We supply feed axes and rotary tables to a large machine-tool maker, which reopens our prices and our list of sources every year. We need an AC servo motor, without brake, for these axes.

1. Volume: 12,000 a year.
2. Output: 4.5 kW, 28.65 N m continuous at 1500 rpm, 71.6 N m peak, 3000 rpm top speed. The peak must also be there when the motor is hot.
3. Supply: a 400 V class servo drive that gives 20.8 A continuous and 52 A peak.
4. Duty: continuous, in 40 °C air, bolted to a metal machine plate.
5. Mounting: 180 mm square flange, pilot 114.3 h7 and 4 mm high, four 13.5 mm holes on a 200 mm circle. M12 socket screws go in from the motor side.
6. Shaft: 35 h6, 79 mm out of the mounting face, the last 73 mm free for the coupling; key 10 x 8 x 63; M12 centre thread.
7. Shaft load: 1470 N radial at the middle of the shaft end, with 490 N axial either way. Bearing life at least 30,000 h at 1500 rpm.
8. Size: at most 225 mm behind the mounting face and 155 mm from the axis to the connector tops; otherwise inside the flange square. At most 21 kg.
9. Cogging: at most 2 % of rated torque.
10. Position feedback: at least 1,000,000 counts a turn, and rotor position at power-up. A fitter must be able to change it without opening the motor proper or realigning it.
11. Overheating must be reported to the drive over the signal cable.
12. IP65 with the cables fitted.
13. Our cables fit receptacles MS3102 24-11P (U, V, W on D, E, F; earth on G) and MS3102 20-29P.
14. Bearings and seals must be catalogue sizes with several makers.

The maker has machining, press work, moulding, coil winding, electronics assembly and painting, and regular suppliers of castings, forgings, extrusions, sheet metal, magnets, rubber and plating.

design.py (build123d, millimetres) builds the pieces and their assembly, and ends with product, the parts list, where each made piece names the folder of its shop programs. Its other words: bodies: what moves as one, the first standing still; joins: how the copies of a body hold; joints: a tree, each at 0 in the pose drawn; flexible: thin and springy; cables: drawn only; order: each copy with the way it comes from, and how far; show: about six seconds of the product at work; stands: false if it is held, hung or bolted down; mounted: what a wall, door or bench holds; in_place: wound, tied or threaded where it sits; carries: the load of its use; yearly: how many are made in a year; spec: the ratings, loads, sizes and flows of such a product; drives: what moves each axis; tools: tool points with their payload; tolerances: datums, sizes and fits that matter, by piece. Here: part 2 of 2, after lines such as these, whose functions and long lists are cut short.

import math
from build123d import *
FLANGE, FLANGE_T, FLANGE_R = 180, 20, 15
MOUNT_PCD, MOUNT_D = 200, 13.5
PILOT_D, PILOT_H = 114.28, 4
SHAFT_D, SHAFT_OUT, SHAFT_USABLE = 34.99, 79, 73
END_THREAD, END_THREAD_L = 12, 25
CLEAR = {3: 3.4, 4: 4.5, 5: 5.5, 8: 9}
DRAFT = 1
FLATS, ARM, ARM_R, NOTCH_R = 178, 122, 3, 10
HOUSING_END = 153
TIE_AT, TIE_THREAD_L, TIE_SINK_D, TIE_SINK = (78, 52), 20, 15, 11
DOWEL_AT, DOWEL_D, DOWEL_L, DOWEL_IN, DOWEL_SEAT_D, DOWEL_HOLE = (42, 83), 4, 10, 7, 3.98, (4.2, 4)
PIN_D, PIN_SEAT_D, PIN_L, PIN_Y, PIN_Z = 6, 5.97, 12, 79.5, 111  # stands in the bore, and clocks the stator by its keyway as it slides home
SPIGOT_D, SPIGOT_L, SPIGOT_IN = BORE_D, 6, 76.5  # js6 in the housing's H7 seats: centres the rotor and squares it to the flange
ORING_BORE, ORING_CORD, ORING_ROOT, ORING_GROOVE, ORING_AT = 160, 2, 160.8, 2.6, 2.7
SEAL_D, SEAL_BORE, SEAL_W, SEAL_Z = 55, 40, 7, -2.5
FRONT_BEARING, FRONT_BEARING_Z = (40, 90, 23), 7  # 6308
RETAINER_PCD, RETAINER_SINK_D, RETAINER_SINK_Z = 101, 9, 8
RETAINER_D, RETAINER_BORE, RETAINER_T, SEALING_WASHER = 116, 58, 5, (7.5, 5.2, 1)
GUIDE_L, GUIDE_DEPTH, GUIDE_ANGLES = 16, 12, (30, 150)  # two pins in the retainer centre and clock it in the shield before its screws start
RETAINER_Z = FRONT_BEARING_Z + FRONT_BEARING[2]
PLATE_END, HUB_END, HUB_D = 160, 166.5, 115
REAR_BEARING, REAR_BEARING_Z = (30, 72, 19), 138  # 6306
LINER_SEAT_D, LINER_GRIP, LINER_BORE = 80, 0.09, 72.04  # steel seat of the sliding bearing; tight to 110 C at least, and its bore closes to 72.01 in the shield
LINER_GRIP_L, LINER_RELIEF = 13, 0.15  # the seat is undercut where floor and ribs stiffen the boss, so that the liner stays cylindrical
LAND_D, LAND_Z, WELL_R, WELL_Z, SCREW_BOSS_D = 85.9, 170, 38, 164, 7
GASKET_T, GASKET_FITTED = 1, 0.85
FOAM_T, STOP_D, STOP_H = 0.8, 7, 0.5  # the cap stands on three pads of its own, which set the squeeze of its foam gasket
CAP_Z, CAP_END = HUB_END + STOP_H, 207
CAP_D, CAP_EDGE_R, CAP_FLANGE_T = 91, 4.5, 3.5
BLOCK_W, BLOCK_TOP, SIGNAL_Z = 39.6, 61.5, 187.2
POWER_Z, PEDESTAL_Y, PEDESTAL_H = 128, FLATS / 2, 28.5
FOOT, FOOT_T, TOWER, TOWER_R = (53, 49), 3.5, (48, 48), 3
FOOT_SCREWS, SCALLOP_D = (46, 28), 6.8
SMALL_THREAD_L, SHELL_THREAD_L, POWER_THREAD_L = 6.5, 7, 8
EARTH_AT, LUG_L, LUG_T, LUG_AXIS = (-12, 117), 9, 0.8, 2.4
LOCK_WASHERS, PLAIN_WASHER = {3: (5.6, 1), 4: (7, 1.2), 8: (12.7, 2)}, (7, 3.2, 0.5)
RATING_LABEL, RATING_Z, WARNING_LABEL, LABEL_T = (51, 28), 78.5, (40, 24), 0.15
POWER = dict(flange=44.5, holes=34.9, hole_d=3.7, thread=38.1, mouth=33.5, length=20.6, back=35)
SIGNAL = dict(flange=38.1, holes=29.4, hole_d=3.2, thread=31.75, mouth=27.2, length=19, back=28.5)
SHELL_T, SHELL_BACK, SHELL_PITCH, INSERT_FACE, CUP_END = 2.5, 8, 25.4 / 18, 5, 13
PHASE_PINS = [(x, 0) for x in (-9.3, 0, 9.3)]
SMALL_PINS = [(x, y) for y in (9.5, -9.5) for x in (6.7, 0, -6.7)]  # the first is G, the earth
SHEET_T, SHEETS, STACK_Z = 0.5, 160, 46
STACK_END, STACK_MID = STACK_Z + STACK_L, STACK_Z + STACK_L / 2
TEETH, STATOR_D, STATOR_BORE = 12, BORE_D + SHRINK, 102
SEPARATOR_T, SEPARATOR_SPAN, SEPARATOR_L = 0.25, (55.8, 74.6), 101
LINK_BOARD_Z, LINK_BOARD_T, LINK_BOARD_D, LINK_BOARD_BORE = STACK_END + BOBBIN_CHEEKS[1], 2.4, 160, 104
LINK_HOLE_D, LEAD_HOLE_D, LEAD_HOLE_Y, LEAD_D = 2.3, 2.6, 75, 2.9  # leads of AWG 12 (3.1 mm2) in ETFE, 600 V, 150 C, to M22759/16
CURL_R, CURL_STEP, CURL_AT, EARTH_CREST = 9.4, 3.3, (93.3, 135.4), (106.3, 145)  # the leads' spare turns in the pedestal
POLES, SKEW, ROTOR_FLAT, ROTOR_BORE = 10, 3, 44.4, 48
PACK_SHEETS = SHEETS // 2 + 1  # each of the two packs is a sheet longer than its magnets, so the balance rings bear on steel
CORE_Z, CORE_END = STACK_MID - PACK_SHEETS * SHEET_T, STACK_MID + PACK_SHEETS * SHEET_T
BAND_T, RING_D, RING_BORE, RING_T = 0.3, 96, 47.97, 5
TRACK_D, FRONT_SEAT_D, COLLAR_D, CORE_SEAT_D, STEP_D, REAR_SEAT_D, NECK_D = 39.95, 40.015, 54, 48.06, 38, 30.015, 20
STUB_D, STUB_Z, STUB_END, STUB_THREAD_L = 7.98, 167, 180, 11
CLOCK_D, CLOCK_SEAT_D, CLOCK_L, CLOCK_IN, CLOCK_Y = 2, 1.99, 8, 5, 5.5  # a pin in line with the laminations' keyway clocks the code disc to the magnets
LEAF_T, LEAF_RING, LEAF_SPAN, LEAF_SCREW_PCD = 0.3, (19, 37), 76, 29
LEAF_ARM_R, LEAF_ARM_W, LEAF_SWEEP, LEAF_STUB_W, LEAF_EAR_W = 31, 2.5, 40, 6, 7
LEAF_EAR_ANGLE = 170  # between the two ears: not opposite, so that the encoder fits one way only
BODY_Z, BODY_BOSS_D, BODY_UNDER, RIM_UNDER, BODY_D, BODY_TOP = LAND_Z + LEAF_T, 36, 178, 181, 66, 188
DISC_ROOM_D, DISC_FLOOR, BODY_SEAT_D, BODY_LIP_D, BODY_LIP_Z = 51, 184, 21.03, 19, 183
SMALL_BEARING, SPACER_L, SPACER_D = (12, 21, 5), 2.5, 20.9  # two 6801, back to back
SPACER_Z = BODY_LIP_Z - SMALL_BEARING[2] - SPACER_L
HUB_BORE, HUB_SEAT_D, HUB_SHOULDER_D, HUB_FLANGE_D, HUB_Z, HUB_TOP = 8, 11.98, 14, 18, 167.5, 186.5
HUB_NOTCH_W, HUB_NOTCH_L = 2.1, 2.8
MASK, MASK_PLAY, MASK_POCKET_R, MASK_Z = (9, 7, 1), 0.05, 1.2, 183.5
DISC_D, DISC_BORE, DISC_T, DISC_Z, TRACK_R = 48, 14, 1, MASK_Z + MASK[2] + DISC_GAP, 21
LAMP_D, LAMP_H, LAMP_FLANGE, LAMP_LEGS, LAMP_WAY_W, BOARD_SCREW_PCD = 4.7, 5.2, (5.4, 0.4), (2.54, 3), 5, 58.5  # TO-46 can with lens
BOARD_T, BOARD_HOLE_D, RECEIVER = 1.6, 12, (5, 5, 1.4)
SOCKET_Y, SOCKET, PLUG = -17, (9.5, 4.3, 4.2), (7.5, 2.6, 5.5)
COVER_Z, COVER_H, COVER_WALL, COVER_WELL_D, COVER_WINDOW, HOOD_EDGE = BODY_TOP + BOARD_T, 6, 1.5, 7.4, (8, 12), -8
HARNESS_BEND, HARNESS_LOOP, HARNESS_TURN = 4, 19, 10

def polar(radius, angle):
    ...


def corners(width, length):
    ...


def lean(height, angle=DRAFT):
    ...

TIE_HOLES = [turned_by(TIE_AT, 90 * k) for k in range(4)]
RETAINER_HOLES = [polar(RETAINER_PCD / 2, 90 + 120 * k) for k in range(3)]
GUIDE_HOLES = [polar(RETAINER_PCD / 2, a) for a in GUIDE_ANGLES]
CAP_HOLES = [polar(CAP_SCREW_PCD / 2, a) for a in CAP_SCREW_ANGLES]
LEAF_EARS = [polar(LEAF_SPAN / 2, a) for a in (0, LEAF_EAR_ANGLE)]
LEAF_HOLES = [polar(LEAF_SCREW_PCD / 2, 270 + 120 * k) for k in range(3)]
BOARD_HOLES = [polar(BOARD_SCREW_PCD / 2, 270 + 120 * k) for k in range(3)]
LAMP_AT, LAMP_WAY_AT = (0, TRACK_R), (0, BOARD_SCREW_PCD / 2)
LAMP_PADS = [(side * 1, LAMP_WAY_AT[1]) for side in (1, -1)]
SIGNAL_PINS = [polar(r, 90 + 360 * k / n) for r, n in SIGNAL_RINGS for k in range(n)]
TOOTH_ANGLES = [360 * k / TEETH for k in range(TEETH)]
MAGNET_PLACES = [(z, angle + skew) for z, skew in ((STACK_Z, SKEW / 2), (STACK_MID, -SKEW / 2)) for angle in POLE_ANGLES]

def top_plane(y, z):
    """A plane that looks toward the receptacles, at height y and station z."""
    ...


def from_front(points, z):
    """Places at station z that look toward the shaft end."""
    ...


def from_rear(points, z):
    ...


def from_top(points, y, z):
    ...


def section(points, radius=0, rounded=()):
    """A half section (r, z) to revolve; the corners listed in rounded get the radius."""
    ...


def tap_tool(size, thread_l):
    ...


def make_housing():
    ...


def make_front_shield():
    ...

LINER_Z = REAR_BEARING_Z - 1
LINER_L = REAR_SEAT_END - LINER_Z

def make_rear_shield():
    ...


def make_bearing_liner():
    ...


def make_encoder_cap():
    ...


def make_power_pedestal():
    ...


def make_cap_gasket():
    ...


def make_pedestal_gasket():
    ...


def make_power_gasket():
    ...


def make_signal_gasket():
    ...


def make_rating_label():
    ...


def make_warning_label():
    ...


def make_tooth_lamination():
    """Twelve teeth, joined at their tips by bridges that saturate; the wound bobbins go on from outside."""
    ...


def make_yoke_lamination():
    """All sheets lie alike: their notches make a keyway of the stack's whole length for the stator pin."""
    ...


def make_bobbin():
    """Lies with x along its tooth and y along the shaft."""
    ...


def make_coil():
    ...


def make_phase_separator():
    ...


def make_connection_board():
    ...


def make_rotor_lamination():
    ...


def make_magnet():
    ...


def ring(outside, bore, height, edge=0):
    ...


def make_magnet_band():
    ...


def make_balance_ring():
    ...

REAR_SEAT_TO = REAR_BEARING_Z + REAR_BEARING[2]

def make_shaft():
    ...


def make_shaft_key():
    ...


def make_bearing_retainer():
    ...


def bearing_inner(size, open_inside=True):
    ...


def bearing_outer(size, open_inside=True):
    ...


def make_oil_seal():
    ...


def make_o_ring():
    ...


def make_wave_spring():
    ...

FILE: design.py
def make_encoder_leaf_spring():
    """Two curved arms hold the encoder's body against turning (1700 N m/rad, which puts its resonance at 940 Hz), and give to the shaft's run-out and growth."""
    inside, outside = LEAF_ARM_R - LEAF_ARM_W / 2, LEAF_ARM_R + LEAF_ARM_W / 2
    with BuildSketch() as stub:
        Circle(outside)
        with Locations(polar(outside, -LEAF_SWEEP)):
            Rectangle(2 * outside - LEAF_RING[0], LEAF_STUB_W, rotation=-LEAF_SWEEP, mode=Mode.INTERSECT)
    with BuildPart() as leaf:
        with BuildSketch() as outline:
            with PolarLocations(3 * LEAF_SPAN / 8, 2, 0, 2 * LEAF_EAR_ANGLE):
                SlotCenterToCenter(LEAF_SPAN / 4, LEAF_EAR_W)
            Circle(inside, mode=Mode.SUBTRACT)
            with PolarLocations(0, 2, 0, 2 * LEAF_EAR_ANGLE):
                SlotArc(CenterArc((0, 0), LEAF_ARM_R, -1, 2 - LEAF_SWEEP, mode=Mode.PRIVATE), LEAF_ARM_W)
                add(stub.sketch)
            Circle(LEAF_RING[1] / 2)
            fillet(outline.vertices().filter_by(lambda v: math.hypot(v.X, v.Y) < LEAF_SPAN / 2 - 1 and abs(v.Y) > 1), 1)
            Circle(LEAF_RING[0] / 2, mode=Mode.SUBTRACT)
            with Locations(LEAF_HOLES + LEAF_EARS):
                Circle(CLEAR[3] / 2, mode=Mode.SUBTRACT)
        extrude(amount=LEAF_T)
    return leaf.part


BODY_OUTSIDE = [(BODY_BOSS_D / 2 - 0.3, BODY_Z), (BODY_BOSS_D / 2, BODY_Z + 0.3), (BODY_BOSS_D / 2, BODY_UNDER), (DISC_ROOM_D / 2, BODY_UNDER), (DISC_ROOM_D / 2, RIM_UNDER),
                (BODY_D / 2 - 0.3, RIM_UNDER), (BODY_D / 2, RIM_UNDER + 0.3), (BODY_D / 2, BODY_TOP)]
BODY_INSIDE = [(DISC_ROOM_D / 2, BODY_TOP), (DISC_ROOM_D / 2, DISC_FLOOR), (BODY_LIP_D / 2, DISC_FLOOR), (BODY_LIP_D / 2, BODY_LIP_Z),
               (BODY_SEAT_D / 2, BODY_LIP_Z), (BODY_SEAT_D / 2, BODY_Z + 0.3), (BODY_SEAT_D / 2 + 0.3, BODY_Z)]
MASK_POCKET = (MASK[0] + 2 * MASK_POCKET_R, MASK[1] + MASK_PLAY, MASK_POCKET_R)


def make_encoder_body():
    small = tap_tool(3, SMALL_THREAD_L)
    with BuildPart() as body:
        revolve(section(BODY_OUTSIDE + BODY_INSIDE), Axis.Z)
        with BuildSketch(Plane.XY.offset(MASK_Z)):  # the pocket places and clocks the mask
            with Locations(LAMP_AT):
                RectangleRounded(*MASK_POCKET)
        extrude(amount=DISC_FLOOR - MASK_Z, mode=Mode.SUBTRACT)
        with BuildSketch(Plane.XY.offset(RIM_UNDER)):  # the lamp's wires are laid in from the side
            SlotCenterPoint((0, BODY_D / 2), LAMP_WAY_AT, LAMP_WAY_W)
        extrude(amount=BODY_TOP - RIM_UNDER, mode=Mode.SUBTRACT)
        for places, d in (([LAMP_AT], LAMP_D + 0.05), (BOARD_HOLES, 3)):
            with Locations(from_rear(places, BODY_TOP)):
                Hole(d / 2)
        with Locations(from_front(LEAF_HOLES, BODY_Z)):
            add(small, mode=Mode.SUBTRACT)
    return body.part


def make_encoder_spacer():
    """Parts the two outer rings, so that the bearings can be preloaded against each other."""
    return ring(SPACER_D, BODY_LIP_D, SPACER_L)


HUB_OUTSIDE = [(HUB_SEAT_D / 2 - 0.3, HUB_Z), (HUB_SEAT_D / 2, HUB_Z + 0.6), (HUB_SEAT_D / 2, BODY_LIP_Z), (HUB_SHOULDER_D / 2, BODY_LIP_Z),
               (HUB_SHOULDER_D / 2, BODY_LIP_Z + 0.5), (HUB_FLANGE_D / 2, BODY_LIP_Z + 0.5), (HUB_FLANGE_D / 2, DISC_Z),
               (DISC_BORE / 2 - 0.05, DISC_Z), (DISC_BORE / 2 - 0.05, HUB_TOP - 0.3), (DISC_BORE / 2 - 0.35, HUB_TOP)]
HUB_INSIDE = [(5 / 2, HUB_TOP), (5 / 2, STUB_END), (HUB_BORE / 2, STUB_END), (HUB_BORE / 2, HUB_Z + 0.4), (HUB_BORE / 2 + 0.4, HUB_Z)]


def make_encoder_hub():
    """Clocked by its notch, and clamped on the shaft's stub by an M4 screw, which passes through the M5 thread that jacks the hub off."""
    with BuildPart() as hub:
        revolve(section(HUB_OUTSIDE + HUB_INSIDE), Axis.Z)
        with Locations((0, 0, HUB_Z)):
            Box(HUB_NOTCH_W, HUB_SEAT_D, 2 * HUB_NOTCH_L, align=(Align.CENTER, Align.MIN, Align.CENTER), mode=Mode.SUBTRACT)
    return hub.part


def make_code_disc():
    return ring(DISC_D, DISC_BORE, DISC_T)


def block(size):
    with BuildPart() as plain:
        Box(*size, align=(Align.CENTER, Align.CENTER, Align.MIN))
    return plain.part


def make_lamp():
    """Stands with the top of its flange on z = 0. Its parallel light smears a slit by 0.02 over the disc's gap, of a pitch of 0.053."""
    (flange_d, flange_t), (legs_apart, leg_l) = LAMP_FLANGE, LAMP_LEGS
    with BuildPart() as lamp:
        revolve(section([(0, -flange_t), (flange_d / 2, -flange_t), (flange_d / 2, 0), (LAMP_D / 2, 0), (LAMP_D / 2, LAMP_H), (0, LAMP_H)], 1.5, [4]), Axis.Z)
        with GridLocations(legs_apart, 0, 2, 1):
            Cylinder(0.45 / 2, leg_l, align=(Align.CENTER, Align.CENTER, Align.MAX))
    return lamp.part


def make_encoder_board():
    with BuildPart() as board:
        with BuildSketch():
            Circle(BODY_D / 2)
            Circle(BOARD_HOLE_D / 2, mode=Mode.SUBTRACT)
            with Locations(BOARD_HOLES):
                Circle(3.2 / 2, mode=Mode.SUBTRACT)
            with Locations(LAMP_PADS):
                Circle(1 / 2, mode=Mode.SUBTRACT)
        extrude(amount=BOARD_T)
    return board.part


def make_encoder_socket():
    with BuildPart() as socket:
        Box(*SOCKET, align=(Align.CENTER, Align.CENTER, Align.MIN))
        with Locations((0, 0, 1)):
            Box(*PLUG, align=(Align.CENTER, Align.CENTER, Align.MIN), mode=Mode.SUBTRACT)
        with Locations((0, PLUG[1] / 2, 1)):
            Box(2, 1, PLUG[2], align=(Align.CENTER, Align.CENTER, Align.MIN), mode=Mode.SUBTRACT)
    return socket.part


def make_encoder_plug():
    with BuildPart() as plug:
        Box(*PLUG, align=(Align.CENTER, Align.CENTER, Align.MIN))
        with Locations((0, PLUG[1] / 2, 0)):  # polarising key
            Box(1.9, 0.9, PLUG[2], align=(Align.CENTER, Align.CENTER, Align.MIN))
    return plug.part


def cover_outline(inset):
    """The hood over the electronics. It ends short of the plug, which stands free for two fingers."""
    with BuildSketch() as outline:
        Circle(BODY_D / 2 - inset)
        with Locations((0, HOOD_EDGE + inset)):
            Rectangle(2 * BODY_D, BODY_D, align=(Align.CENTER, Align.MAX), mode=Mode.SUBTRACT)
        with PolarLocations(BOARD_SCREW_PCD / 2 + COVER_WELL_D / 2, len(BOARD_HOLES), 270):
            SlotOverall(2 * (COVER_WELL_D + inset), COVER_WELL_D + 2 * inset, mode=Mode.SUBTRACT)
    return outline.sketch


def make_encoder_cover():
    outside, inside = cover_outline(0), cover_outline(COVER_WALL)
    with BuildPart() as cover:
        Cone(BODY_D / 2, BODY_D / 2 - lean(COVER_WALL), COVER_WALL, align=(Align.CENTER, Align.CENTER, Align.MIN))
        extrude(outside, COVER_H, dir=(0, 0, 1), taper=DRAFT)
        extrude(inside, COVER_H - COVER_WALL, dir=(0, 0, 1), taper=DRAFT, mode=Mode.SUBTRACT)
        with BuildSketch():
            Circle(BOARD_HOLE_D / 2 - 1)
            with Locations(BOARD_HOLES):
                Circle(CLEAR[3] / 2)
            with Locations((0, SOCKET_Y)):
                RectangleRounded(*COVER_WINDOW, 1)
        extrude(amount=COVER_H, mode=Mode.SUBTRACT)
    return cover.part


def receptacle_shell(size):
    top, crest = SHELL_T + size["length"], size["thread"] / 2
    ridges = int((size["length"] - 4) / SHELL_PITCH)
    thread = [point for k in range(ridges) for z in [top - 1.8 - (ridges - k) * SHELL_PITCH]
              for point in ((crest - 0.7, z), (crest, z + 0.6), (crest, z + 0.8))]
    points = [(size["back"] / 2 - 1.5, -SHELL_BACK), (size["back"] / 2, -SHELL_BACK), (size["back"] / 2, 0), (crest - 0.7, 0), *thread,
              (crest - 0.7, top - 1.8), (crest - 0.9, top), (size["mouth"] / 2 + 0.4, top), (size["mouth"] / 2, top - 0.4),
              (size["mouth"] / 2, INSERT_FACE), (size["back"] / 2 - 1.5, INSERT_FACE)]
    with BuildPart() as shell:
        with BuildSketch():
            RectangleRounded(size["flange"], size["flange"], 4)
            Circle(size["back"] / 2, mode=Mode.SUBTRACT)
            with Locations(corners(size["holes"], size["holes"])):
                Circle(size["hole_d"] / 2, mode=Mode.SUBTRACT)
        extrude(amount=SHELL_T)
        revolve(section(points), Axis.Z)
        with Locations((0, size["mouth"] / 2, (INSERT_FACE + top - 2) / 2)):
            Box(1.6, 2, top - 2 - INSERT_FACE)
    return shell.part


def receptacle_insert(size, pins):
    with BuildPart() as insert:
        with BuildSketch(Plane.XY.offset(-SHELL_BACK)):
            Circle(size["back"] / 2 - 1.5)
            for places, d in pins:
                with Locations(places):
                    Circle(d / 2, mode=Mode.SUBTRACT)
        extrude(amount=SHELL_BACK + INSERT_FACE)
    return insert.part


def contact(d, tip):
    """A pin contact with its solder cup."""
    cup = d / 2 + 0.5
    points = [(0, -SHELL_BACK - 1), (cup - 0.35, -SHELL_BACK - 1), (cup - 0.35, -CUP_END), (cup, -CUP_END), (cup, -SHELL_BACK), (d / 2, -SHELL_BACK), (d / 2, tip), (0, tip)]
    with BuildPart() as pin:
        revolve(section(points, 0.45 * d, [6]), Axis.Z)
    return pin.part


def make_earth_lug():
    with BuildPart() as lug:
        with BuildSketch():
            Circle(4)
            Rectangle(LUG_L, 3, align=(Align.MIN, Align.CENTER))
            Circle(4.3 / 2, mode=Mode.SUBTRACT)
        extrude(amount=LUG_T)
        with BuildSketch(Plane.YZ.offset(LUG_L)):
            with Locations((0, LUG_AXIS)):
                Circle(2.2)
                Circle(1.5, mode=Mode.SUBTRACT)
        extrude(amount=-4.5)
    return lug.part


def screw_blank(size, length, head_d, head_h, crown):
    points = [(0, -length), (size * 0.38, -length), (size / 2, size * 0.12 - length), (size / 2, 0), (head_d / 2, 0), (head_d / 2, head_h), (0, head_h)]
    return section(points, crown, [5])


def socket_screw(size, length):
    head_d, key = {3: (5.5, 2.5), 4: (7, 3), 5: (8.5, 4), 8: (13, 6)}[size]
    with BuildPart() as screw:
        revolve(screw_blank(size, length, head_d, size, size / 10), Axis.Z)
        with BuildSketch(Plane.XY.offset(size)):
            RegularPolygon(key / 2, 6, major_radius=False)
        extrude(amount=-0.55 * size, mode=Mode.SUBTRACT)
    return screw.part


def pan_screw(size, length):
    head_d, head_h = {3: (5.6, 2.4), 4: (8, 3.1)}[size]
    with BuildPart() as screw:
        revolve(screw_blank(size, length, head_d, head_h, 0.6 * head_h), Axis.Z)
        with BuildSketch(Plane.XY.offset(head_h)):
            Rectangle(size, size / 4.5)
            Rectangle(size / 4.5, size)
        extrude(amount=-0.55 * head_h, mode=Mode.SUBTRACT)
    return screw.part


def spring_washer(size):
    outside, thick = LOCK_WASHERS[size]
    with BuildPart() as washer:
        add(ring(outside, size + 0.1, thick, thick / 8))
        Box(outside, size / 12, 4 * thick, align=(Align.MIN, Align.CENTER, Align.CENTER), mode=Mode.SUBTRACT)
    return washer.part


def dowel_pin(length, d=DOWEL_D):
    with BuildPart() as dowel:
        Cylinder(d / 2, length, align=(Align.CENTER, Align.CENTER, Align.MIN))
        chamfer(dowel.edges().filter_by(GeomType.CIRCLE), d / 10)
    return dowel.part


AXIS_HEIGHT = FLANGE / 2
MOTOR = Pos(0, 0, AXIS_HEIGHT) * Plane.YZ.location
POWER_Y, SIGNAL_Y = PEDESTAL_Y + PEDESTAL_H, BLOCK_TOP + GASKET_FITTED
GASKET_SUNK = (GASKET_T - GASKET_FITTED) / 2
LOCK = {size: thick for size, (_, thick) in LOCK_WASHERS.items()}


def station(z):
    return MOTOR * Pos(0, 0, z)


def on_top(y, z):
    return MOTOR * top_plane(y, z).location


if __name__ == "__main__":
    tooth_sheet, yoke_sheet, rotor_sheet = make_tooth_lamination(), make_yoke_lamination(), make_rotor_lamination()
    bobbin, coil, separator = make_bobbin(), make_coil(), make_phase_separator()
    magnet, balance_ring, o_ring, dowel, guide_pin = make_magnet(), make_balance_ring(), make_o_ring(), dowel_pin(DOWEL_L), dowel_pin(GUIDE_L)
    small_inner, small_outer = bearing_inner(SMALL_BEARING, open_inside=False), bearing_outer(SMALL_BEARING, open_inside=False)
    tie_screw, retainer_screw, cap_screw = socket_screw(8, 25), socket_screw(5, 30), socket_screw(3, 10)
    pan_long, pan_middle, pan_short = pan_screw(3, 10), pan_screw(3, 8), pan_screw(3, 6)
    tie_washer, middle_washer, small_washer = spring_washer(8), spring_washer(4), spring_washer(3)
    plain_washer, sealing_washer = ring(*PLAIN_WASHER), ring(*SEALING_WASHER)
    phase_pin, small_pin, signal_pin = contact(3.6, 19.5), contact(2.4, 19.5), contact(1.6, 14.5)
    feet = from_top(corners(*FOOT_SCREWS), PEDESTAL_Y + FOOT_T, POWER_Z)
    flanges = (from_top(corners(POWER["holes"], POWER["holes"]), POWER_Y + SHELL_T, POWER_Z)
               + from_top(corners(SIGNAL["holes"], SIGNAL["holes"]), SIGNAL_Y + SHELL_T, SIGNAL_Z))
    ears = from_rear(CAP_HOLES, CAP_Z + CAP_FLANGE_T)
    ties = from_front(TIE_HOLES, TIE_SINK) + from_rear(TIE_HOLES, PLATE_END)
    leaves = from_front(LEAF_HOLES, LAND_Z) + from_rear(LEAF_EARS, BODY_Z)
    sinks, wells = from_front(RETAINER_HOLES, RETAINER_SINK_Z), from_rear(BOARD_HOLES, COVER_Z + COVER_WALL)
    earth = on_top(FLATS / 2, EARTH_AT[1]) * Pos(EARTH_AT[0], 0)
    small_bearings = (SPACER_Z + SPACER_L, SPACER_Z - SMALL_BEARING[2])
    socket = MOTOR * Pos(0, SOCKET_Y, COVER_Z) * Rot(0, 0, 90)
    between_coils = Pos(0, sum(SEPARATOR_SPAN) / 2, 0) * Rot(0, 90, 0) * Pos(0, 0, -SEPARATOR_T / 2)
    assembly = Compound(children=[
        MOTOR * make_housing(),  # Housing-1
        MOTOR * make_front_shield(),  # Front shield-1
        MOTOR * make_rear_shield(),  # Rear shield-1
        MOTOR * make_encoder_cap(),  # Encoder cap-1
        on_top(PEDESTAL_Y, POWER_Z) * make_power_pedestal(),  # Power pedestal-1
        *[station(STACK_Z + k * SHEET_T) * tooth_sheet for k in range(SHEETS)],  # Tooth lamination
        *[station(STACK_Z + k * SHEET_T) * yoke_sheet for k in range(SHEETS)],  # Yoke lamination
        on_top(PIN_Y, PIN_Z) * dowel_pin(PIN_L, PIN_D),  # Stator pin-1
        *[station(STACK_MID) * Rot(0, 0, a) * Plane.YZ.location * bobbin for a in TOOTH_ANGLES],  # Bobbin
        *[station(STACK_MID) * Rot(0, 0, a) * coil for a in TOOTH_ANGLES],  # Coil
        *[station(STACK_MID) * Rot(0, 0, a + 180 / TEETH) * between_coils * separator for a in TOOTH_ANGLES],  # Phase separator
        station(LINK_BOARD_Z) * make_connection_board(),  # Connection board-1
        MOTOR * make_shaft(),  # Shaft-1
        MOTOR * make_shaft_key(),  # Shaft key-1
        MOTOR * Pos(0, CLOCK_Y, STUB_Z - CLOCK_IN) * dowel_pin(CLOCK_L, CLOCK_D),  # Encoder pin-1
        *[station(CORE_Z + k * SHEET_T) * rotor_sheet for k in range(PACK_SHEETS)],  # Rotor lamination
        *[station(STACK_MID + (k + 1) * SHEET_T) * Rot(0, 180, 0) * rotor_sheet for k in range(PACK_SHEETS)],  # Rotor lamination
        *[station(z) * Rot(0, 0, angle) * magnet for z, angle in MAGNET_PLACES],  # Magnet
        station(STACK_Z) * make_magnet_band(),  # Magnet band-1
        *[station(z) * balance_ring for z in (CORE_Z - RING_T, CORE_END)],  # Balance ring
        station(FRONT_BEARING_Z) * bearing_inner(FRONT_BEARING),  # Front bearing inner-1
        station(FRONT_BEARING_Z) * bearing_outer(FRONT_BEARING),  # Front bearing outer-1
        station(REAR_BEARING_Z) * bearing_inner(REAR_BEARING),  # Rear bearing inner-1
        station(REAR_BEARING_Z) * bearing_outer(REAR_BEARING),  # Rear bearing outer-1
        station(RETAINER_Z) * make_bearing_retainer(),  # Bearing retainer-1
        *[MOTOR * Pos(*at, RETAINER_Z + RETAINER_T - GUIDE_L) * guide_pin for at in GUIDE_HOLES],  # Retainer pin
        *[MOTOR * at * Pos(0, 0, SEALING_WASHER[2]) * retainer_screw for at in sinks],  # Retainer screw
        *[MOTOR * at * sealing_washer for at in sinks],  # Sealing washer
        station(LINER_Z) * make_bearing_liner(),  # Bearing liner-1
        station(REAR_SEAT_TO - 0.2) * make_wave_spring(),  # Wave spring-1
        station(SEAL_Z) * make_oil_seal(),  # Oil seal-1
        *[station(z) * o_ring for z in (FLANGE_T + ORING_AT, HOUSING_END - ORING_AT)],  # Shield O-ring
        *[MOTOR * Pos(*DOWEL_AT, z) * dowel for z in (FLANGE_T + DOWEL_IN - DOWEL_L, HOUSING_END - DOWEL_IN)],  # Dowel
        *[MOTOR * at * Pos(0, 0, LOCK[8]) * tie_screw for at in ties],  # Tie screw
        *[MOTOR * at * tie_washer for at in ties],  # Tie washer
        station(LAND_Z) * make_encoder_leaf_spring(),  # Encoder leaf spring-1
        MOTOR * make_encoder_body(),  # Encoder body-1
        MOTOR * make_encoder_hub(),  # Encoder hub-1
        *[station(z) * small_inner for z in small_bearings],  # Encoder bearing inner
        *[station(z) * small_outer for z in small_bearings],  # Encoder bearing outer
        station(SPACER_Z) * make_encoder_spacer(),  # Encoder spacer-1
        station(DISC_Z) * make_code_disc(),  # Code disc-1
        MOTOR * Pos(*LAMP_AT, MASK_Z) * block(MASK),  # Encoder mask-1
        MOTOR * Pos(*LAMP_AT, BODY_UNDER) * make_lamp(),  # Encoder lamp-1
        MOTOR * Pos(*LAMP_AT, BODY_TOP - RECEIVER[2]) * block(RECEIVER),  # Photodiode array-1
        station(BODY_TOP) * make_encoder_board(),  # Encoder board-1
        socket * make_encoder_socket(),  # Encoder socket-1
        socket * Pos(0, 0, 1) * make_encoder_plug(),  # Encoder plug-1
        station(COVER_Z) * make_encoder_cover(),  # Encoder cover-1
        station(HUB_TOP + LOCK[4]) * socket_screw(4, 16),  # Encoder screw-1
        *[MOTOR * at * Pos(0, 0, LOCK[3]) * pan_short for at in leaves],  # Leaf screw
        *[MOTOR * at * Pos(0, 0, PLAIN_WASHER[2]) * pan_middle for at in wells],  # Board screw
        *[MOTOR * at * plain_washer for at in wells],  # Plain washer
        station((HUB_END + CAP_Z - FOAM_T) / 2) * make_cap_gasket(),  # Cap gasket-1
        *[MOTOR * at * Pos(0, 0, LOCK[3]) * cap_screw for at in ears],  # Cap screw
        on_top(FLATS / 2 - GASKET_SUNK, POWER_Z) * make_pedestal_gasket(),  # Pedestal gasket-1
        on_top(POWER_Y - GASKET_FITTED - GASKET_SUNK, POWER_Z) * make_power_gasket(),  # Power gasket-1
        on_top(BLOCK_TOP - GASKET_SUNK, SIGNAL_Z) * make_signal_gasket(),  # Signal gasket-1
        *[MOTOR * at * Pos(0, 0, LOCK[3]) * pan_long for at in feet + flanges],  # Pan screw
        *[MOTOR * at * small_washer for at in feet + flanges + ears + leaves],  # Small washer
        on_top(POWER_Y, POWER_Z) * receptacle_shell(POWER),  # Power receptacle-1
        on_top(POWER_Y, POWER_Z) * receptacle_insert(POWER, ((PHASE_PINS, 3.6), (SMALL_PINS, 2.4))),  # Power insert-1
        *[on_top(POWER_Y, POWER_Z) * Pos(*at) * phase_pin for at in PHASE_PINS],  # Phase pin
        *[on_top(POWER_Y, POWER_Z) * Pos(*at) * small_pin for at in SMALL_PINS],  # Earth and brake pin
        on_top(SIGNAL_Y, SIGNAL_Z) * receptacle_shell(SIGNAL),  # Signal receptacle-1
        on_top(SIGNAL_Y, SIGNAL_Z) * receptacle_insert(SIGNAL, ((SIGNAL_PINS, 1.6),)),  # Signal insert-1
        *[on_top(SIGNAL_Y, SIGNAL_Z) * Pos(*at) * signal_pin for at in SIGNAL_PINS],  # Signal pin
        earth * make_earth_lug(),  # Earth lug-1
        earth * Pos(0, 0, LUG_T + LOCK[4]) * pan_screw(4, 8),  # Earth screw-1
        *[at * middle_washer for at in (earth * Pos(0, 0, LUG_T), station(HUB_TOP))],  # Middle washer
        on_top(FLATS / 2, RATING_Z) * make_rating_label(),  # Rating label-1
        station(CAP_END) * make_warning_label(),  # Warning label-1
    ])


def copies(piece, first, last=None):
    """Copies first to last of a piece; with one number, that many."""
    return [f"{piece}-{k}" for k in (range(first, last + 1) if last else range(1, first + 1))]


def world(x, y, z):
    return [z, x, y + AXIS_HEIGHT]


def way(x, y, z):
    return [z, x, y]


def lead(d, colour, *points):
    return {"d": d, "finish": colour, "through": [["stator", world(*at), way(*heading)] for at, heading in points]}

def curl(centre, radius, across, angles, shift=0):
    """A cable's points and headings on an arc. across: the ways to 0 and 90 degrees; shift: its eased advance along their normal."""
    (u, v), points = map(Vector, across), []
    sweep, normal = angles[-1] - angles[0], u.cross(v)
    for angle in angles:
        (c, s), (behind, slope) = polar(radius, angle), polar(shift / 2, 180 * (angle - angles[0]) / sweep)
        at, heading = Vector(centre) + u * c + v * s + normal * (shift / 2 - behind), (v * c - u * s) * sweep + normal * slope * 180
        points.append([[round(value, 2) for value in vector] for vector in (at, heading.normalized())])
    return points


def phase_lead(x, colour):
    """Up through the window with one spare turn, so that the receptacle can be lifted for soldering."""
    bend = curl((x - CURL_STEP, LEAD_HOLE_Y + CURL_R, LINK_BOARD_Z), CURL_R, (UP, BACK), (180, 215, 250))
    spare = curl((x - CURL_STEP, *CURL_AT), CURL_R, (UP, BACK), range(270, 631, 30), CURL_STEP)
    return lead(LEAD_D, colour, *bend, *spare, ((x, CUPS_Y, POWER_Z), UP))


def earth_lead():
    """Once round the pedestal's room, over the phase leads: the longest lead, and so the last to break."""
    x, z, low = SMALL_PINS[0][0], POWER_Z - SMALL_PINS[0][1], FLATS / 2 + LUG_AXIS
    (high, rear), up_r, down_r = EARTH_CREST, (EARTH_CREST[1] - EARTH_AT[1]) / 2, (EARTH_CREST[1] - z) / 2
    climb = curl((1.5, low, rear - up_r), up_r, (RIGHT, AHEAD), range(90, -91, -30), high - low)
    fall = curl((x - CURL_R - 2, high, rear - down_r), down_r, (RIGHT, AHEAD), range(-90, -271, -30), CUPS_Y - CURL_R - high)
    into_cup = curl((x - CURL_R, CUPS_Y, z), CURL_R, (RIGHT, UP), range(-90, 1, 30))
    return lead(LEAD_D, "green plastic", ((EARTH_AT[0] + LUG_L, low, EARTH_AT[1]), RIGHT), *climb, *fall, *into_cup)


def signal_wire(place, pin, colour):
    """From its place in the plug in a flat loop over the encoder's cover, so that the cap can be held aside."""
    rise = curl((HARNESS_BEND, SOCKET_Y + place, PLUG_TOP), HARNESS_BEND, (LEFT, BACK), (0, 45, 90))
    loop = curl((HARNESS_TURN, SOCKET_Y + HARNESS_LOOP, HARNESS_Z), HARNESS_LOOP - place, (RIGHT, UP), range(-90, 46, 45))
    turn = curl((HARNESS_TURN, SOCKET_Y + 2 * HARNESS_LOOP + HARNESS_TURN, HARNESS_Z), HARNESS_TURN + place, (RIGHT, UP), (270, 225, 180))
    return lead(1, colour, *rise, *loop, *turn, ((pin[0], SIGNAL_Y - CUP_END, SIGNAL_Z - pin[1]), UP))


def lamp_wire(side, pad, colour):
    """From a leg of the lamp in a half turn, and up the notch in the body's rim to the board."""
    leg_end, radius = BODY_UNDER - LAMP_LEGS[1], (pad[1] - TRACK_R) / 2
    return lead(0.9, colour, ((side * LAMP_LEGS[0] / 2, TRACK_R, leg_end), AHEAD), ((pad[0], TRACK_R + radius, leg_end - radius), UP),
                ((*pad, leg_end), BACK), ((*pad, BODY_TOP), BACK))


def pack(name, sheets):
    return {"group": name, "steps": [{"put": sheets[:1]}, *[put(sheet, REAR, 5) for sheet in sheets[1:]]]}


def put(names, side, travel):
    return {"put": [names] if isinstance(names, str) else names, "from": side, "travel": travel}


def made(folder, material, finish):
    return {"folder": folder, "material": material, "finish": finish}


def toleranced(d, z, size):
    """The tolerance of the round seat of diameter d at station z."""
    return {"at": [0, -d / 2, z], "size": size}


def spigot_lands(face, way):
    """The fit of a shield's spigot, on each side of its O-ring groove."""
    return [toleranced(SPIGOT_D, face + way * h, "js6") for h in (1, SPIGOT_L - 1)]


def bought(name, material, finish, grams, **more):
    return {"bought": name, "material": material, "finish": finish, "grams": grams, **more}


FRONT, REAR, TOP = [-1, 0, 0], [1, 0, 0], [0, 0, 1]
BLACK, BLACK_STEEL = "#1c1c1e paint", "blackened steel"
POWER_UNIT, SIGNAL_UNIT = "box receptacle MS3102A 24-11P, 500 V, 46 A contacts, conductive black zinc shell", "box receptacle MS3102A 20-29P, 17 contacts"
POWER_PARTS = ["Power receptacle-1", "Power insert-1", *copies("Phase pin", 3), *copies("Earth and brake pin", 6)]
SIGNAL_PARTS = ["Signal receptacle-1", "Signal insert-1", *copies("Signal pin", len(SIGNAL_PINS))]
TOOTH_SHEETS, YOKE_SHEETS, ROTOR_SHEETS = copies("Tooth lamination", SHEETS), copies("Yoke lamination", SHEETS), copies("Rotor lamination", 2 * PACK_SHEETS)
ROTOR_PACKS = ROTOR_SHEETS[:PACK_SHEETS], ROTOR_SHEETS[PACK_SHEETS:]
RIGHT, LEFT, UP, BACK, AHEAD = (1, 0, 0), (-1, 0, 0), (0, 1, 0), (0, 0, 1), (0, 0, -1)
PLUG_WAYS = [(k - 2) * 1.25 for k in range(5)]
HARNESS_PINS = sorted(SIGNAL_PINS[4:9], reverse=True)
PLUG_TOP = COVER_Z + 1 + PLUG[2]
HARNESS_Z = PLUG_TOP + HARNESS_BEND
CUPS_Y = POWER_Y - CUP_END

product = {
    "name": "AC servo motor, 180 mm frame, 4.5 kW",
    "yearly": 12000,
    "pieces": {
        "Housing": made("housing", "aluminium 6063-T6", BLACK),
        "Front shield": made("front_shield", "aluminium A356", BLACK),
        "Rear shield": made("rear_shield", "aluminium A380", BLACK),
        "Encoder cap": made("encoder_cap", "aluminium A380", BLACK),
        "Power pedestal": made("power_pedestal", "aluminium A380", BLACK),
        "Shaft": made("shaft", "steel C45", "steel"),
        # The strip of all three cores is sold annealed and insulated, with bonding varnish for teeth and rotor
        "Tooth lamination": made("tooth_lamination", "electrical steel M400-50A", "steel"),
        "Yoke lamination": made("yoke_lamination", "electrical steel M400-50A", "steel"),
        "Rotor lamination": made("rotor_lamination", "electrical steel M400-50A", "steel"),
        "Bobbin": made("bobbin", "PPS-GF40", "#e6dcc0 plastic"),  # class H, as the wire
        "Coil": made("coil", "copper", "copper"),  # class H enamelled wire
        "Phase separator": made("phase_separator", "PET", "#e8d9a0 plastic"),  # aramid and polyester laminate
        "Connection board": made("connection_board", "FR4", "green plastic"),
        "Balance ring": made("balance_ring", "aluminium 6061-T6", "aluminium"),
        "Bearing retainer": made("bearing_retainer", "structural steel S355", "zinc steel"),
        "Bearing liner": made("bearing_liner", "steel C45", "steel"),
        "Encoder leaf spring": {**made("encoder_leaf_spring", "stainless spring steel 301", "stainless steel"), "flexible": True},
        "Encoder body": made("encoder_body", "aluminium 6061-T6", "aluminium"),
        "Encoder hub": made("encoder_hub", "stainless steel 303", "stainless steel"),
        "Encoder spacer": made("encoder_spacer", "aluminium 6061-T6", "aluminium"),
        "Encoder board": made("encoder_board", "FR4", "green plastic"),
        "Encoder cover": made("encoder_cover", "PC V0", "black plastic"),
        "Cap gasket": made("cap_gasket", "foam", "black rubber"),  # closed-cell nitrile
        "Pedestal gasket": made("pedestal_gasket", "rubber NBR", "black rubber"),
        "Power gasket": made("power_gasket", "rubber NBR", "black rubber"),
        "Signal gasket": made("signal_gasket", "rubber NBR", "black rubber"),
        "Rating label": made("rating_label", "PET", "#e4e6ee plastic"),
        "Warning label": made("warning_label", "PET", "#ececec plastic"),
        "Shaft key": bought("parallel key DIN 6885 AB 10 x 8 x 63", "steel C45", "steel", 38),
        "Magnet": bought("rotor magnet NdFeB N50SH, loaf 27 x 5.5 x 40, nickel coated", "NdFeB", "nickel", 35.7),  # north and south in turn
        "Magnet band": bought("glass-fibre epoxy banding tape 0.3 mm, class H", "glass fibre", "#d8d2a8 plastic", 13.9),
        "Front bearing inner": bought("ball bearing 6308-2RS 40 x 90 x 23, high-temperature polyurea grease", "bearing steel 100Cr6", "steel", 190),
        "Front bearing outer": bought("ball bearing 6308-2RS 40 x 90 x 23, high-temperature polyurea grease", "bearing steel 100Cr6", "steel", 440),
        "Rear bearing inner": bought("ball bearing 6306-2RS 30 x 72 x 19, high-temperature polyurea grease", "bearing steel 100Cr6", "steel", 110),
        "Rear bearing outer": bought("ball bearing 6306-2RS 30 x 72 x 19, high-temperature polyurea grease", "bearing steel 100Cr6", "steel", 240),
        "Encoder bearing inner": {"bought": "BEARING 6801"},
        "Encoder bearing outer": {"bought": "BEARING 6801"},
        "Wave spring": bought("gap-type wave spring 72 x 63 x 0.7, 4 waves, 5.5 free, 195 N at 3, clings in a 72 bearing bore", "spring steel", BLACK_STEEL, 5, flexible=True),
        "Oil seal": bought("radial shaft seal TC 40 x 55 x 7", "rubber NBR", "black rubber", 12),
        "Shield O-ring": {"bought": "ORING 160x2", "material": "rubber NBR"},
        "Dowel": {"bought": "ISO2338 4x10"},
        "Retainer pin": {"bought": "ISO2338 4x16"},
        "Stator pin": bought("dowel pin ISO 2338 6 m6 x 12", "steel C45", "steel", 2.6),
        "Encoder pin": bought("dowel pin ISO 2338 2 m6 x 8", "steel C45", "steel", 0.2),
        "Tie screw": {"bought": "ISO4762 M8x25", "finish": BLACK_STEEL},
        "Tie washer": bought("spring lock washer DIN 7980 M8", "spring steel", BLACK_STEEL, 1.2),
        "Retainer screw": {"bought": "ISO4762 M5x30", "finish": BLACK_STEEL},  # with thread locker
        "Sealing washer": bought("copper sealing ring DIN 7603 A 5 x 7.5 x 1", "copper", "copper", 0.2),
        "Encoder screw": {"bought": "ISO4762 M4x16"},
        "Cap screw": {"bought": "ISO4762 M3x10", "finish": BLACK_STEEL},
        "Pan screw": {"bought": "ISO7045 M3x10", "finish": BLACK_STEEL},
        "Board screw": {"bought": "ISO7045 M3x8"},  # with a nylon patch
        "Leaf screw": {"bought": "ISO7045 M3x6"},
        "Earth screw": {"bought": "ISO7045 M4x8"},
        "Small washer": bought("spring lock washer DIN 7980 M3", "spring steel", BLACK_STEEL, 0.1),
        "Middle washer": bought("spring lock washer DIN 7980 M4", "spring steel", BLACK_STEEL, 0.2),
        "Plain washer": {"bought": "ISO7089 M3"},
        "Earth lug": bought("ring terminal M4 for AWG 12 earth wire", "copper", "tin", 0.6),
        "Code disc": bought("chrome-on-glass code disc 48 x 14 x 1, 2500 lines, index and three commutation tracks", "glass", "clear", 4),
        "Encoder mask": bought("chrome-on-glass reticle 9 x 7 x 1", "glass", "clear", 0.2),
        "Encoder lamp": bought("collimated infrared LED for encoders, TO-46 with lens, 850 nm, 3 degree beam, 50 mA, 125 C", "glass", "nickel", 0.3),
        "Photodiode array": bought("photodiode array chip for optical encoders with amplifiers, 3.3 V, 125 C", "epoxy", "black plastic", 0.1),
        "Encoder socket": bought("board socket JST GH BM05B-GHS-TBT, 5 ways", "PA6", "#eee8d8 plastic", 0.3),
        "Encoder plug": bought("wire plug JST GH GHR-05V-S, 5 ways", "PA6", "#eee8d8 plastic", 0.2),
        "Power receptacle": bought(POWER_UNIT, "aluminium", "#26292c paint", 32),
        "Power insert": bought(POWER_UNIT, "bakelite", "black plastic", 15),
        "Phase pin": bought(POWER_UNIT, "brass", "chrome", 2.8),
        "Earth and brake pin": bought(POWER_UNIT, "brass", "chrome", 1.3),
        "Signal receptacle": bought(SIGNAL_UNIT, "aluminium", "#26292c paint", 23),
        "Signal insert": bought(SIGNAL_UNIT, "bakelite", "black plastic", 9),
        "Signal pin": bought(SIGNAL_UNIT, "brass", "chrome", 0.5),
    },
    "tolerances": {  # the standard faces, the shields' spigots, and the press and shrink fits, which must stay tight when hot
        "Shaft": {"features": [toleranced(FRONT_SEAT_D, FRONT_BEARING_Z + FRONT_BEARING[2] / 2, "h5"), toleranced(CORE_SEAT_D, STACK_MID, "h5"),
                               toleranced(SHAFT_D, -SHAFT_OUT / 2, [-0.006, 0.01])]},  # 35 h6
        "Front shield": {"features": [*spigot_lands(FLANGE_T, 1), toleranced(PILOT_D, -PILOT_H / 2, [-0.015, 0.02])]},  # 114.3 h7
        "Yoke lamination": {"features": [toleranced(STATOR_D, SHEET_T / 2, [-0.06, 0.06])]},
        "Rotor lamination": {"features": [toleranced(ROTOR_BORE, SHEET_T / 2, [-0.04, 0.04])]},
        "Balance ring": {"features": [toleranced(RING_BORE, RING_T / 2, "H6")]},
        "Rear shield": {"features": [toleranced(LINER_SEAT_D, LINER_Z + LINER_GRIP_L / 2, "JS6"), *spigot_lands(HOUSING_END, -1)]},
        "Bearing liner": {"features": [toleranced(LINER_SEAT_D + LINER_GRIP, LINER_L / 2, "js6"), toleranced(LINER_BORE, LINER_L / 2, "H6")]},
    },
    "bodies": {
        "stator": ["Housing-1"],
        "rotor": ["Shaft-1", "Shaft key-1", "Encoder pin-1", *ROTOR_SHEETS, *copies("Magnet", 2 * POLES), "Magnet band-1", *copies("Balance ring", 2), "Front bearing inner-1",
                  "Rear bearing inner-1", "Encoder hub-1", *copies("Encoder bearing inner", 2), "Code disc-1", "Encoder screw-1", "Middle washer-2"],
    },
    "joins": [
        *[[a, b, "glue"] for sheets in (TOOTH_SHEETS, *ROTOR_PACKS) for a, b in zip(sheets, sheets[1:])],  # baked bonding varnish
        *[[a, b, "weld"] for a, b in zip(YOKE_SHEETS, YOKE_SHEETS[1:])],  # laser seams in the six grooves of the stack's back
        *[[tooth, yoke, "press"] for tooth, yoke in zip(TOOTH_SHEETS, YOKE_SHEETS)],
        *[[sheet, "Housing-1", "press"] for sheet in YOKE_SHEETS],  # shrunk in
        ["Stator pin-1", "Housing-1", "press"],
        *[[name, TOOTH_SHEETS[SHEETS // 2], "glue"] for name in copies("Bobbin", TEETH)],  # impregnating varnish
        *[[f"Coil-{k}", f"Bobbin-{k}", "linked"] for k in range(1, TEETH + 1)],
        *[[f"Phase separator-{k}", f"Bobbin-{k}", "glue"] for k in range(1, TEETH + 1)],  # impregnating varnish
        *[[name, "Connection board-1", "solder"] for name in copies("Coil", TEETH)],
        *[[name, "Shaft-1", "press"] for name in [*ROTOR_SHEETS, *copies("Balance ring", 2), "Front bearing inner-1", "Rear bearing inner-1", "Shaft key-1", "Encoder pin-1"]],
        *[[name, ROTOR_PACKS[k // POLES][PACK_SHEETS // 2], "glue"] for k, name in enumerate(copies("Magnet", 2 * POLES))],
        *[["Magnet band-1", name, "tie"] for name in copies("Magnet", 2 * POLES)],
        ["Oil seal-1", "Front shield-1", "press"],
        *[[name, "Housing-1", "press"] for name in copies("Dowel", 2)],
        *[[name, "Bearing retainer-1", "press"] for name in copies("Retainer pin", 2)],
        ["Bearing liner-1", "Rear shield-1", "press"],  # shrunk in
        *[[name, "Encoder body-1", "glue"] for name in [*copies("Encoder bearing outer", 2), "Encoder spacer-1"]],
        *[[name, "Encoder hub-1", "glue"] for name in copies("Encoder bearing inner", 2)],  # cured with 20 N on the front inner ring, which preloads the pair
        ["Code disc-1", "Encoder hub-1", "glue"],  # index at the hub's notch; its track is centred to 0.003 under a camera, within the spigot's play, before the glue sets
        ["Encoder mask-1", "Encoder body-1", "glue"],
        ["Encoder lamp-1", "Encoder body-1", "glue"],
        ["Photodiode array-1", "Encoder board-1", "solder"],
        ["Encoder socket-1", "Encoder board-1", "solder"],
        ["Encoder plug-1", "Encoder socket-1", "press"],  # held by its contacts and its latch
        ["Rating label-1", "Housing-1", "glue"],
        ["Warning label-1", "Encoder cap-1", "glue"],
    ],
    "joints": [{"name": "shaft", "type": "hinge", "on": "stator", "moves": "rotor", "at": world(0, 0, 0), "axis": REAR}],
    # 92 turns a phase, winding factor 0.933 and 1.707 mWb a pole give 1.55 N m/A: 32.3 N m at 20.8 A and, with the teeth near saturation, 77 N m at 52 A, or 74 hot
    "drives": [{"joint": "shaft", "by": ["Coil-1", "Magnet-1"], "rated": 28.65, "peak": 71.6, "speed": 3000 * 6, "brake": False}],
    "tools": [{"on": "Shaft-1", "at": world(0, 0, -SHAFT_OUT / 2), "payload_kg": 150}],  # the rated radial load of 1470 N
    # Rails, all from the separate servo drive, which also holds the overload trip and the safe stop:
    #   U, V, W: 400 V class, 20.8 A rated, 52 A peak; power pins D, E, F -> three AWG 12 leads -> connection board -> 12 coils in star
    #   earth: power pin G -> AWG 12 lead -> ring lug on its own screw in the housing -> bare seating faces -> pedestal -> receptacle's shell
    #   5 V, 0.15 A and 0 V: signal receptacle -> harness -> keyed plug -> encoder board (3.3 V regulator on it) -> two wires -> lamp
    #   position: encoder board's RS-485 driver -> T+ and T- of the harness -> signal receptacle; the fifth wire is the shield
    #   heat: the encoder sends its own temperature with the position, and the drive trips on it and on its model of the winding
    #   no brake, fan or stop button
    "cables": [
        *[phase_lead(x, f"{colour} plastic") for (x, _), colour in zip(PHASE_PINS, ("red", "white", "black"))],
        earth_lead(),
        *[signal_wire(place, pin, f"{colour} plastic") for place, pin, colour in zip(PLUG_WAYS, HARNESS_PINS, ("brown", "blue", "orange", "white", "grey"))],
        *[lamp_wire(side, pad, f"{colour} plastic") for side, pad, colour in zip((1, -1), LAMP_PADS, ("black", "red"))],
    ],
    "order": [  # the washers under screw heads are captive on their screws
        {"put": ["Housing-1"]},
        put("Stator pin-1", TOP, 12),
        {"group": "wound stator", "steps": [
            {"put": TOOTH_SHEETS[:1]},
            *[put(sheet, REAR, 5) for sheet in TOOTH_SHEETS[1:]],
            *[step for k, angle in enumerate(TOOTH_ANGLES, 1) for step in (
                {"group": f"wound bobbin {k}", "steps": [{"put": [f"Bobbin-{k}"]}, {"put": [f"Coil-{k}"], "in_place": "wound"}]},
                put(f"@wound bobbin {k}", way(*polar(1, 90 + angle), 0), 25))],
            pack("yoke", YOKE_SHEETS),
            put("@yoke", FRONT, 100),
            put(copies("Phase separator", TEETH), FRONT, 105)]},
        put("@wound stator", FRONT, 130),
        put("Connection board-1", REAR, 20),  # from the open rear, its leads fed out through the window first; then soldered, and the winding is impregnated
        put("Dowel-1", FRONT, 12),
        put("Dowel-2", REAR, 12),
        {"group": "rotor and front shield", "steps": [
            {"put": ["Shaft-1"]},
            put("Encoder pin-1", REAR, 25),
            put("Balance ring-1", REAR, 145),
            *[step for k, sheets in enumerate(ROTOR_PACKS, 1) for step in (pack(f"rotor pack {k}", sheets), put(f"@rotor pack {k}", REAR, 140))],
            put("Balance ring-2", REAR, 60),
            *[put(name, way(*polar(1, 90 + angle), 0), 15) for name, (_, angle) in zip(copies("Magnet", 2 * POLES), MAGNET_PLACES)],
            {"put": ["Magnet band-1"], "in_place": "wound"},
            {"group": "retainer", "steps": [{"put": ["Bearing retainer-1"]}, put(copies("Retainer pin", 2), FRONT, 10)]},
            put("@retainer", FRONT, 120),
            put(["Front bearing inner-1", "Front bearing outer-1"], FRONT, 115),
            put(["Rear bearing inner-1", "Rear bearing outer-1"], REAR, 48),
            {"group": "front shield", "steps": [{"put": ["Front shield-1"]}, put("Shield O-ring-1", REAR, 12)]},
            put("@front shield", FRONT, 115),
            put(copies("Sealing washer", 3), FRONT, 15),
            put(copies("Retainer screw", 3), FRONT, 45)]},
        put("@rotor and front shield", FRONT, 170),
        put(copies("Tie washer", 4), FRONT, 15),
        put(copies("Tie screw", 4), FRONT, 40),
        {"group": "rear shield", "steps": [{"put": ["Rear shield-1"]}, put("Bearing liner-1", FRONT, 30), put("Wave spring-1", FRONT, 30), put("Shield O-ring-2", FRONT, 20)]},
        put("@rear shield", REAR, 50),
        put(copies("Tie washer", 5, 8), REAR, 35),
        put(copies("Tie screw", 5, 8), REAR, 55),
        put("Oil seal-1", FRONT, 90),
        put("Earth lug-1", TOP, 10),
        put("Middle washer-1", TOP, 10),
        put("Earth screw-1", TOP, 15),
        put("Pedestal gasket-1", TOP, 10),
        put("Power pedestal-1", TOP, 15),
        put(copies("Small washer", 4), TOP, 30),
        put(copies("Pan screw", 4), TOP, 40),
        put("Power gasket-1", TOP, 10),
        put(POWER_PARTS, TOP, 20),
        put(copies("Small washer", 5, 8), TOP, 25),
        put(copies("Pan screw", 5, 8), TOP, 35),
        {"group": "encoder", "steps": [
            {"put": ["Encoder body-1"]},
            put(["Encoder bearing inner-1", "Encoder bearing outer-1"], FRONT, 20),
            put("Encoder spacer-1", FRONT, 15),
            put(["Encoder bearing inner-2", "Encoder bearing outer-2"], FRONT, 15),
            put("Encoder lamp-1", FRONT, 15),
            put("Encoder mask-1", REAR, 10),
            put("Encoder hub-1", REAR, 25),
            put("Code disc-1", REAR, 10),
            {"group": "encoder board", "steps": [{"put": ["Encoder board-1"]}, put("Photodiode array-1", FRONT, 5), put("Encoder socket-1", REAR, 5)]},
            put("@encoder board", REAR, 10),
            put("Encoder cover-1", REAR, 12),
            put(copies("Plain washer", 3), REAR, 8),
            put(copies("Board screw", 3), REAR, 16),
            put("Encoder leaf spring-1", FRONT, 10),
            put(copies("Small washer", 16, 18), FRONT, 8),
            put(copies("Leaf screw", 3), FRONT, 12)]},
        put("@encoder", REAR, 30),
        put("Middle washer-2", REAR, 12),
        put("Encoder screw-1", REAR, 30),
        put(copies("Small washer", 19, 20), REAR, 30),
        put(copies("Leaf screw", 4, 5), REAR, 35),
        put("Encoder plug-1", REAR, 10),
        put("Cap gasket-1", REAR, 35),
        {"group": "cap", "steps": [
            {"put": ["Encoder cap-1"]},
            put("Signal gasket-1", TOP, 10),
            put(SIGNAL_PARTS, TOP, 20),
            put(copies("Small washer", 9, 12), TOP, 25),
            put(copies("Pan screw", 9, 12), TOP, 35)]},
        put("@cap", REAR, 35),
        put(copies("Small washer", 13, 15), REAR, 40),
        put(copies("Cap screw", 3), REAR, 50),
        put("Shaft key-1", TOP, 12),
        put("Rating label-1", TOP, 10),
        put("Warning label-1", REAR, 10),
    ],
    "show": [{"move": {"shaft": 90}, "seconds": 0.8}, {"move": {"shaft": 180}, "seconds": 0.8}, {"move": {"shaft": -180}, "seconds": 1.4},
             {"move": {"shaft": 1080}, "seconds": 3, "steady": True}],
    "carries": [{"on": ["Shaft-1"], "newtons": 1470}, {"on": ["Shaft-1"], "newtons": 490, "way": REAR}],
    "stands": False,
    "mounted": ["Front shield-1"],
    "spec": {"size": [SHAFT_OUT + CAP_END, FLANGE, None], "grams": 19300, "volts": 400, "watts": 4500, "ip": 65,
             "mates": [["Front shield-1", f"PCD {MOUNT_PCD}"], ["Shaft-1", f"M{END_THREAD}"]],
             "loads": [{"on": "Shaft-1", "newtons": 1470, "way": [0, 0, -1], "at": world(0, 0, -SHAFT_OUT / 2)}, {"joint": "shaft", "newton_metres": 71.6}]},
}
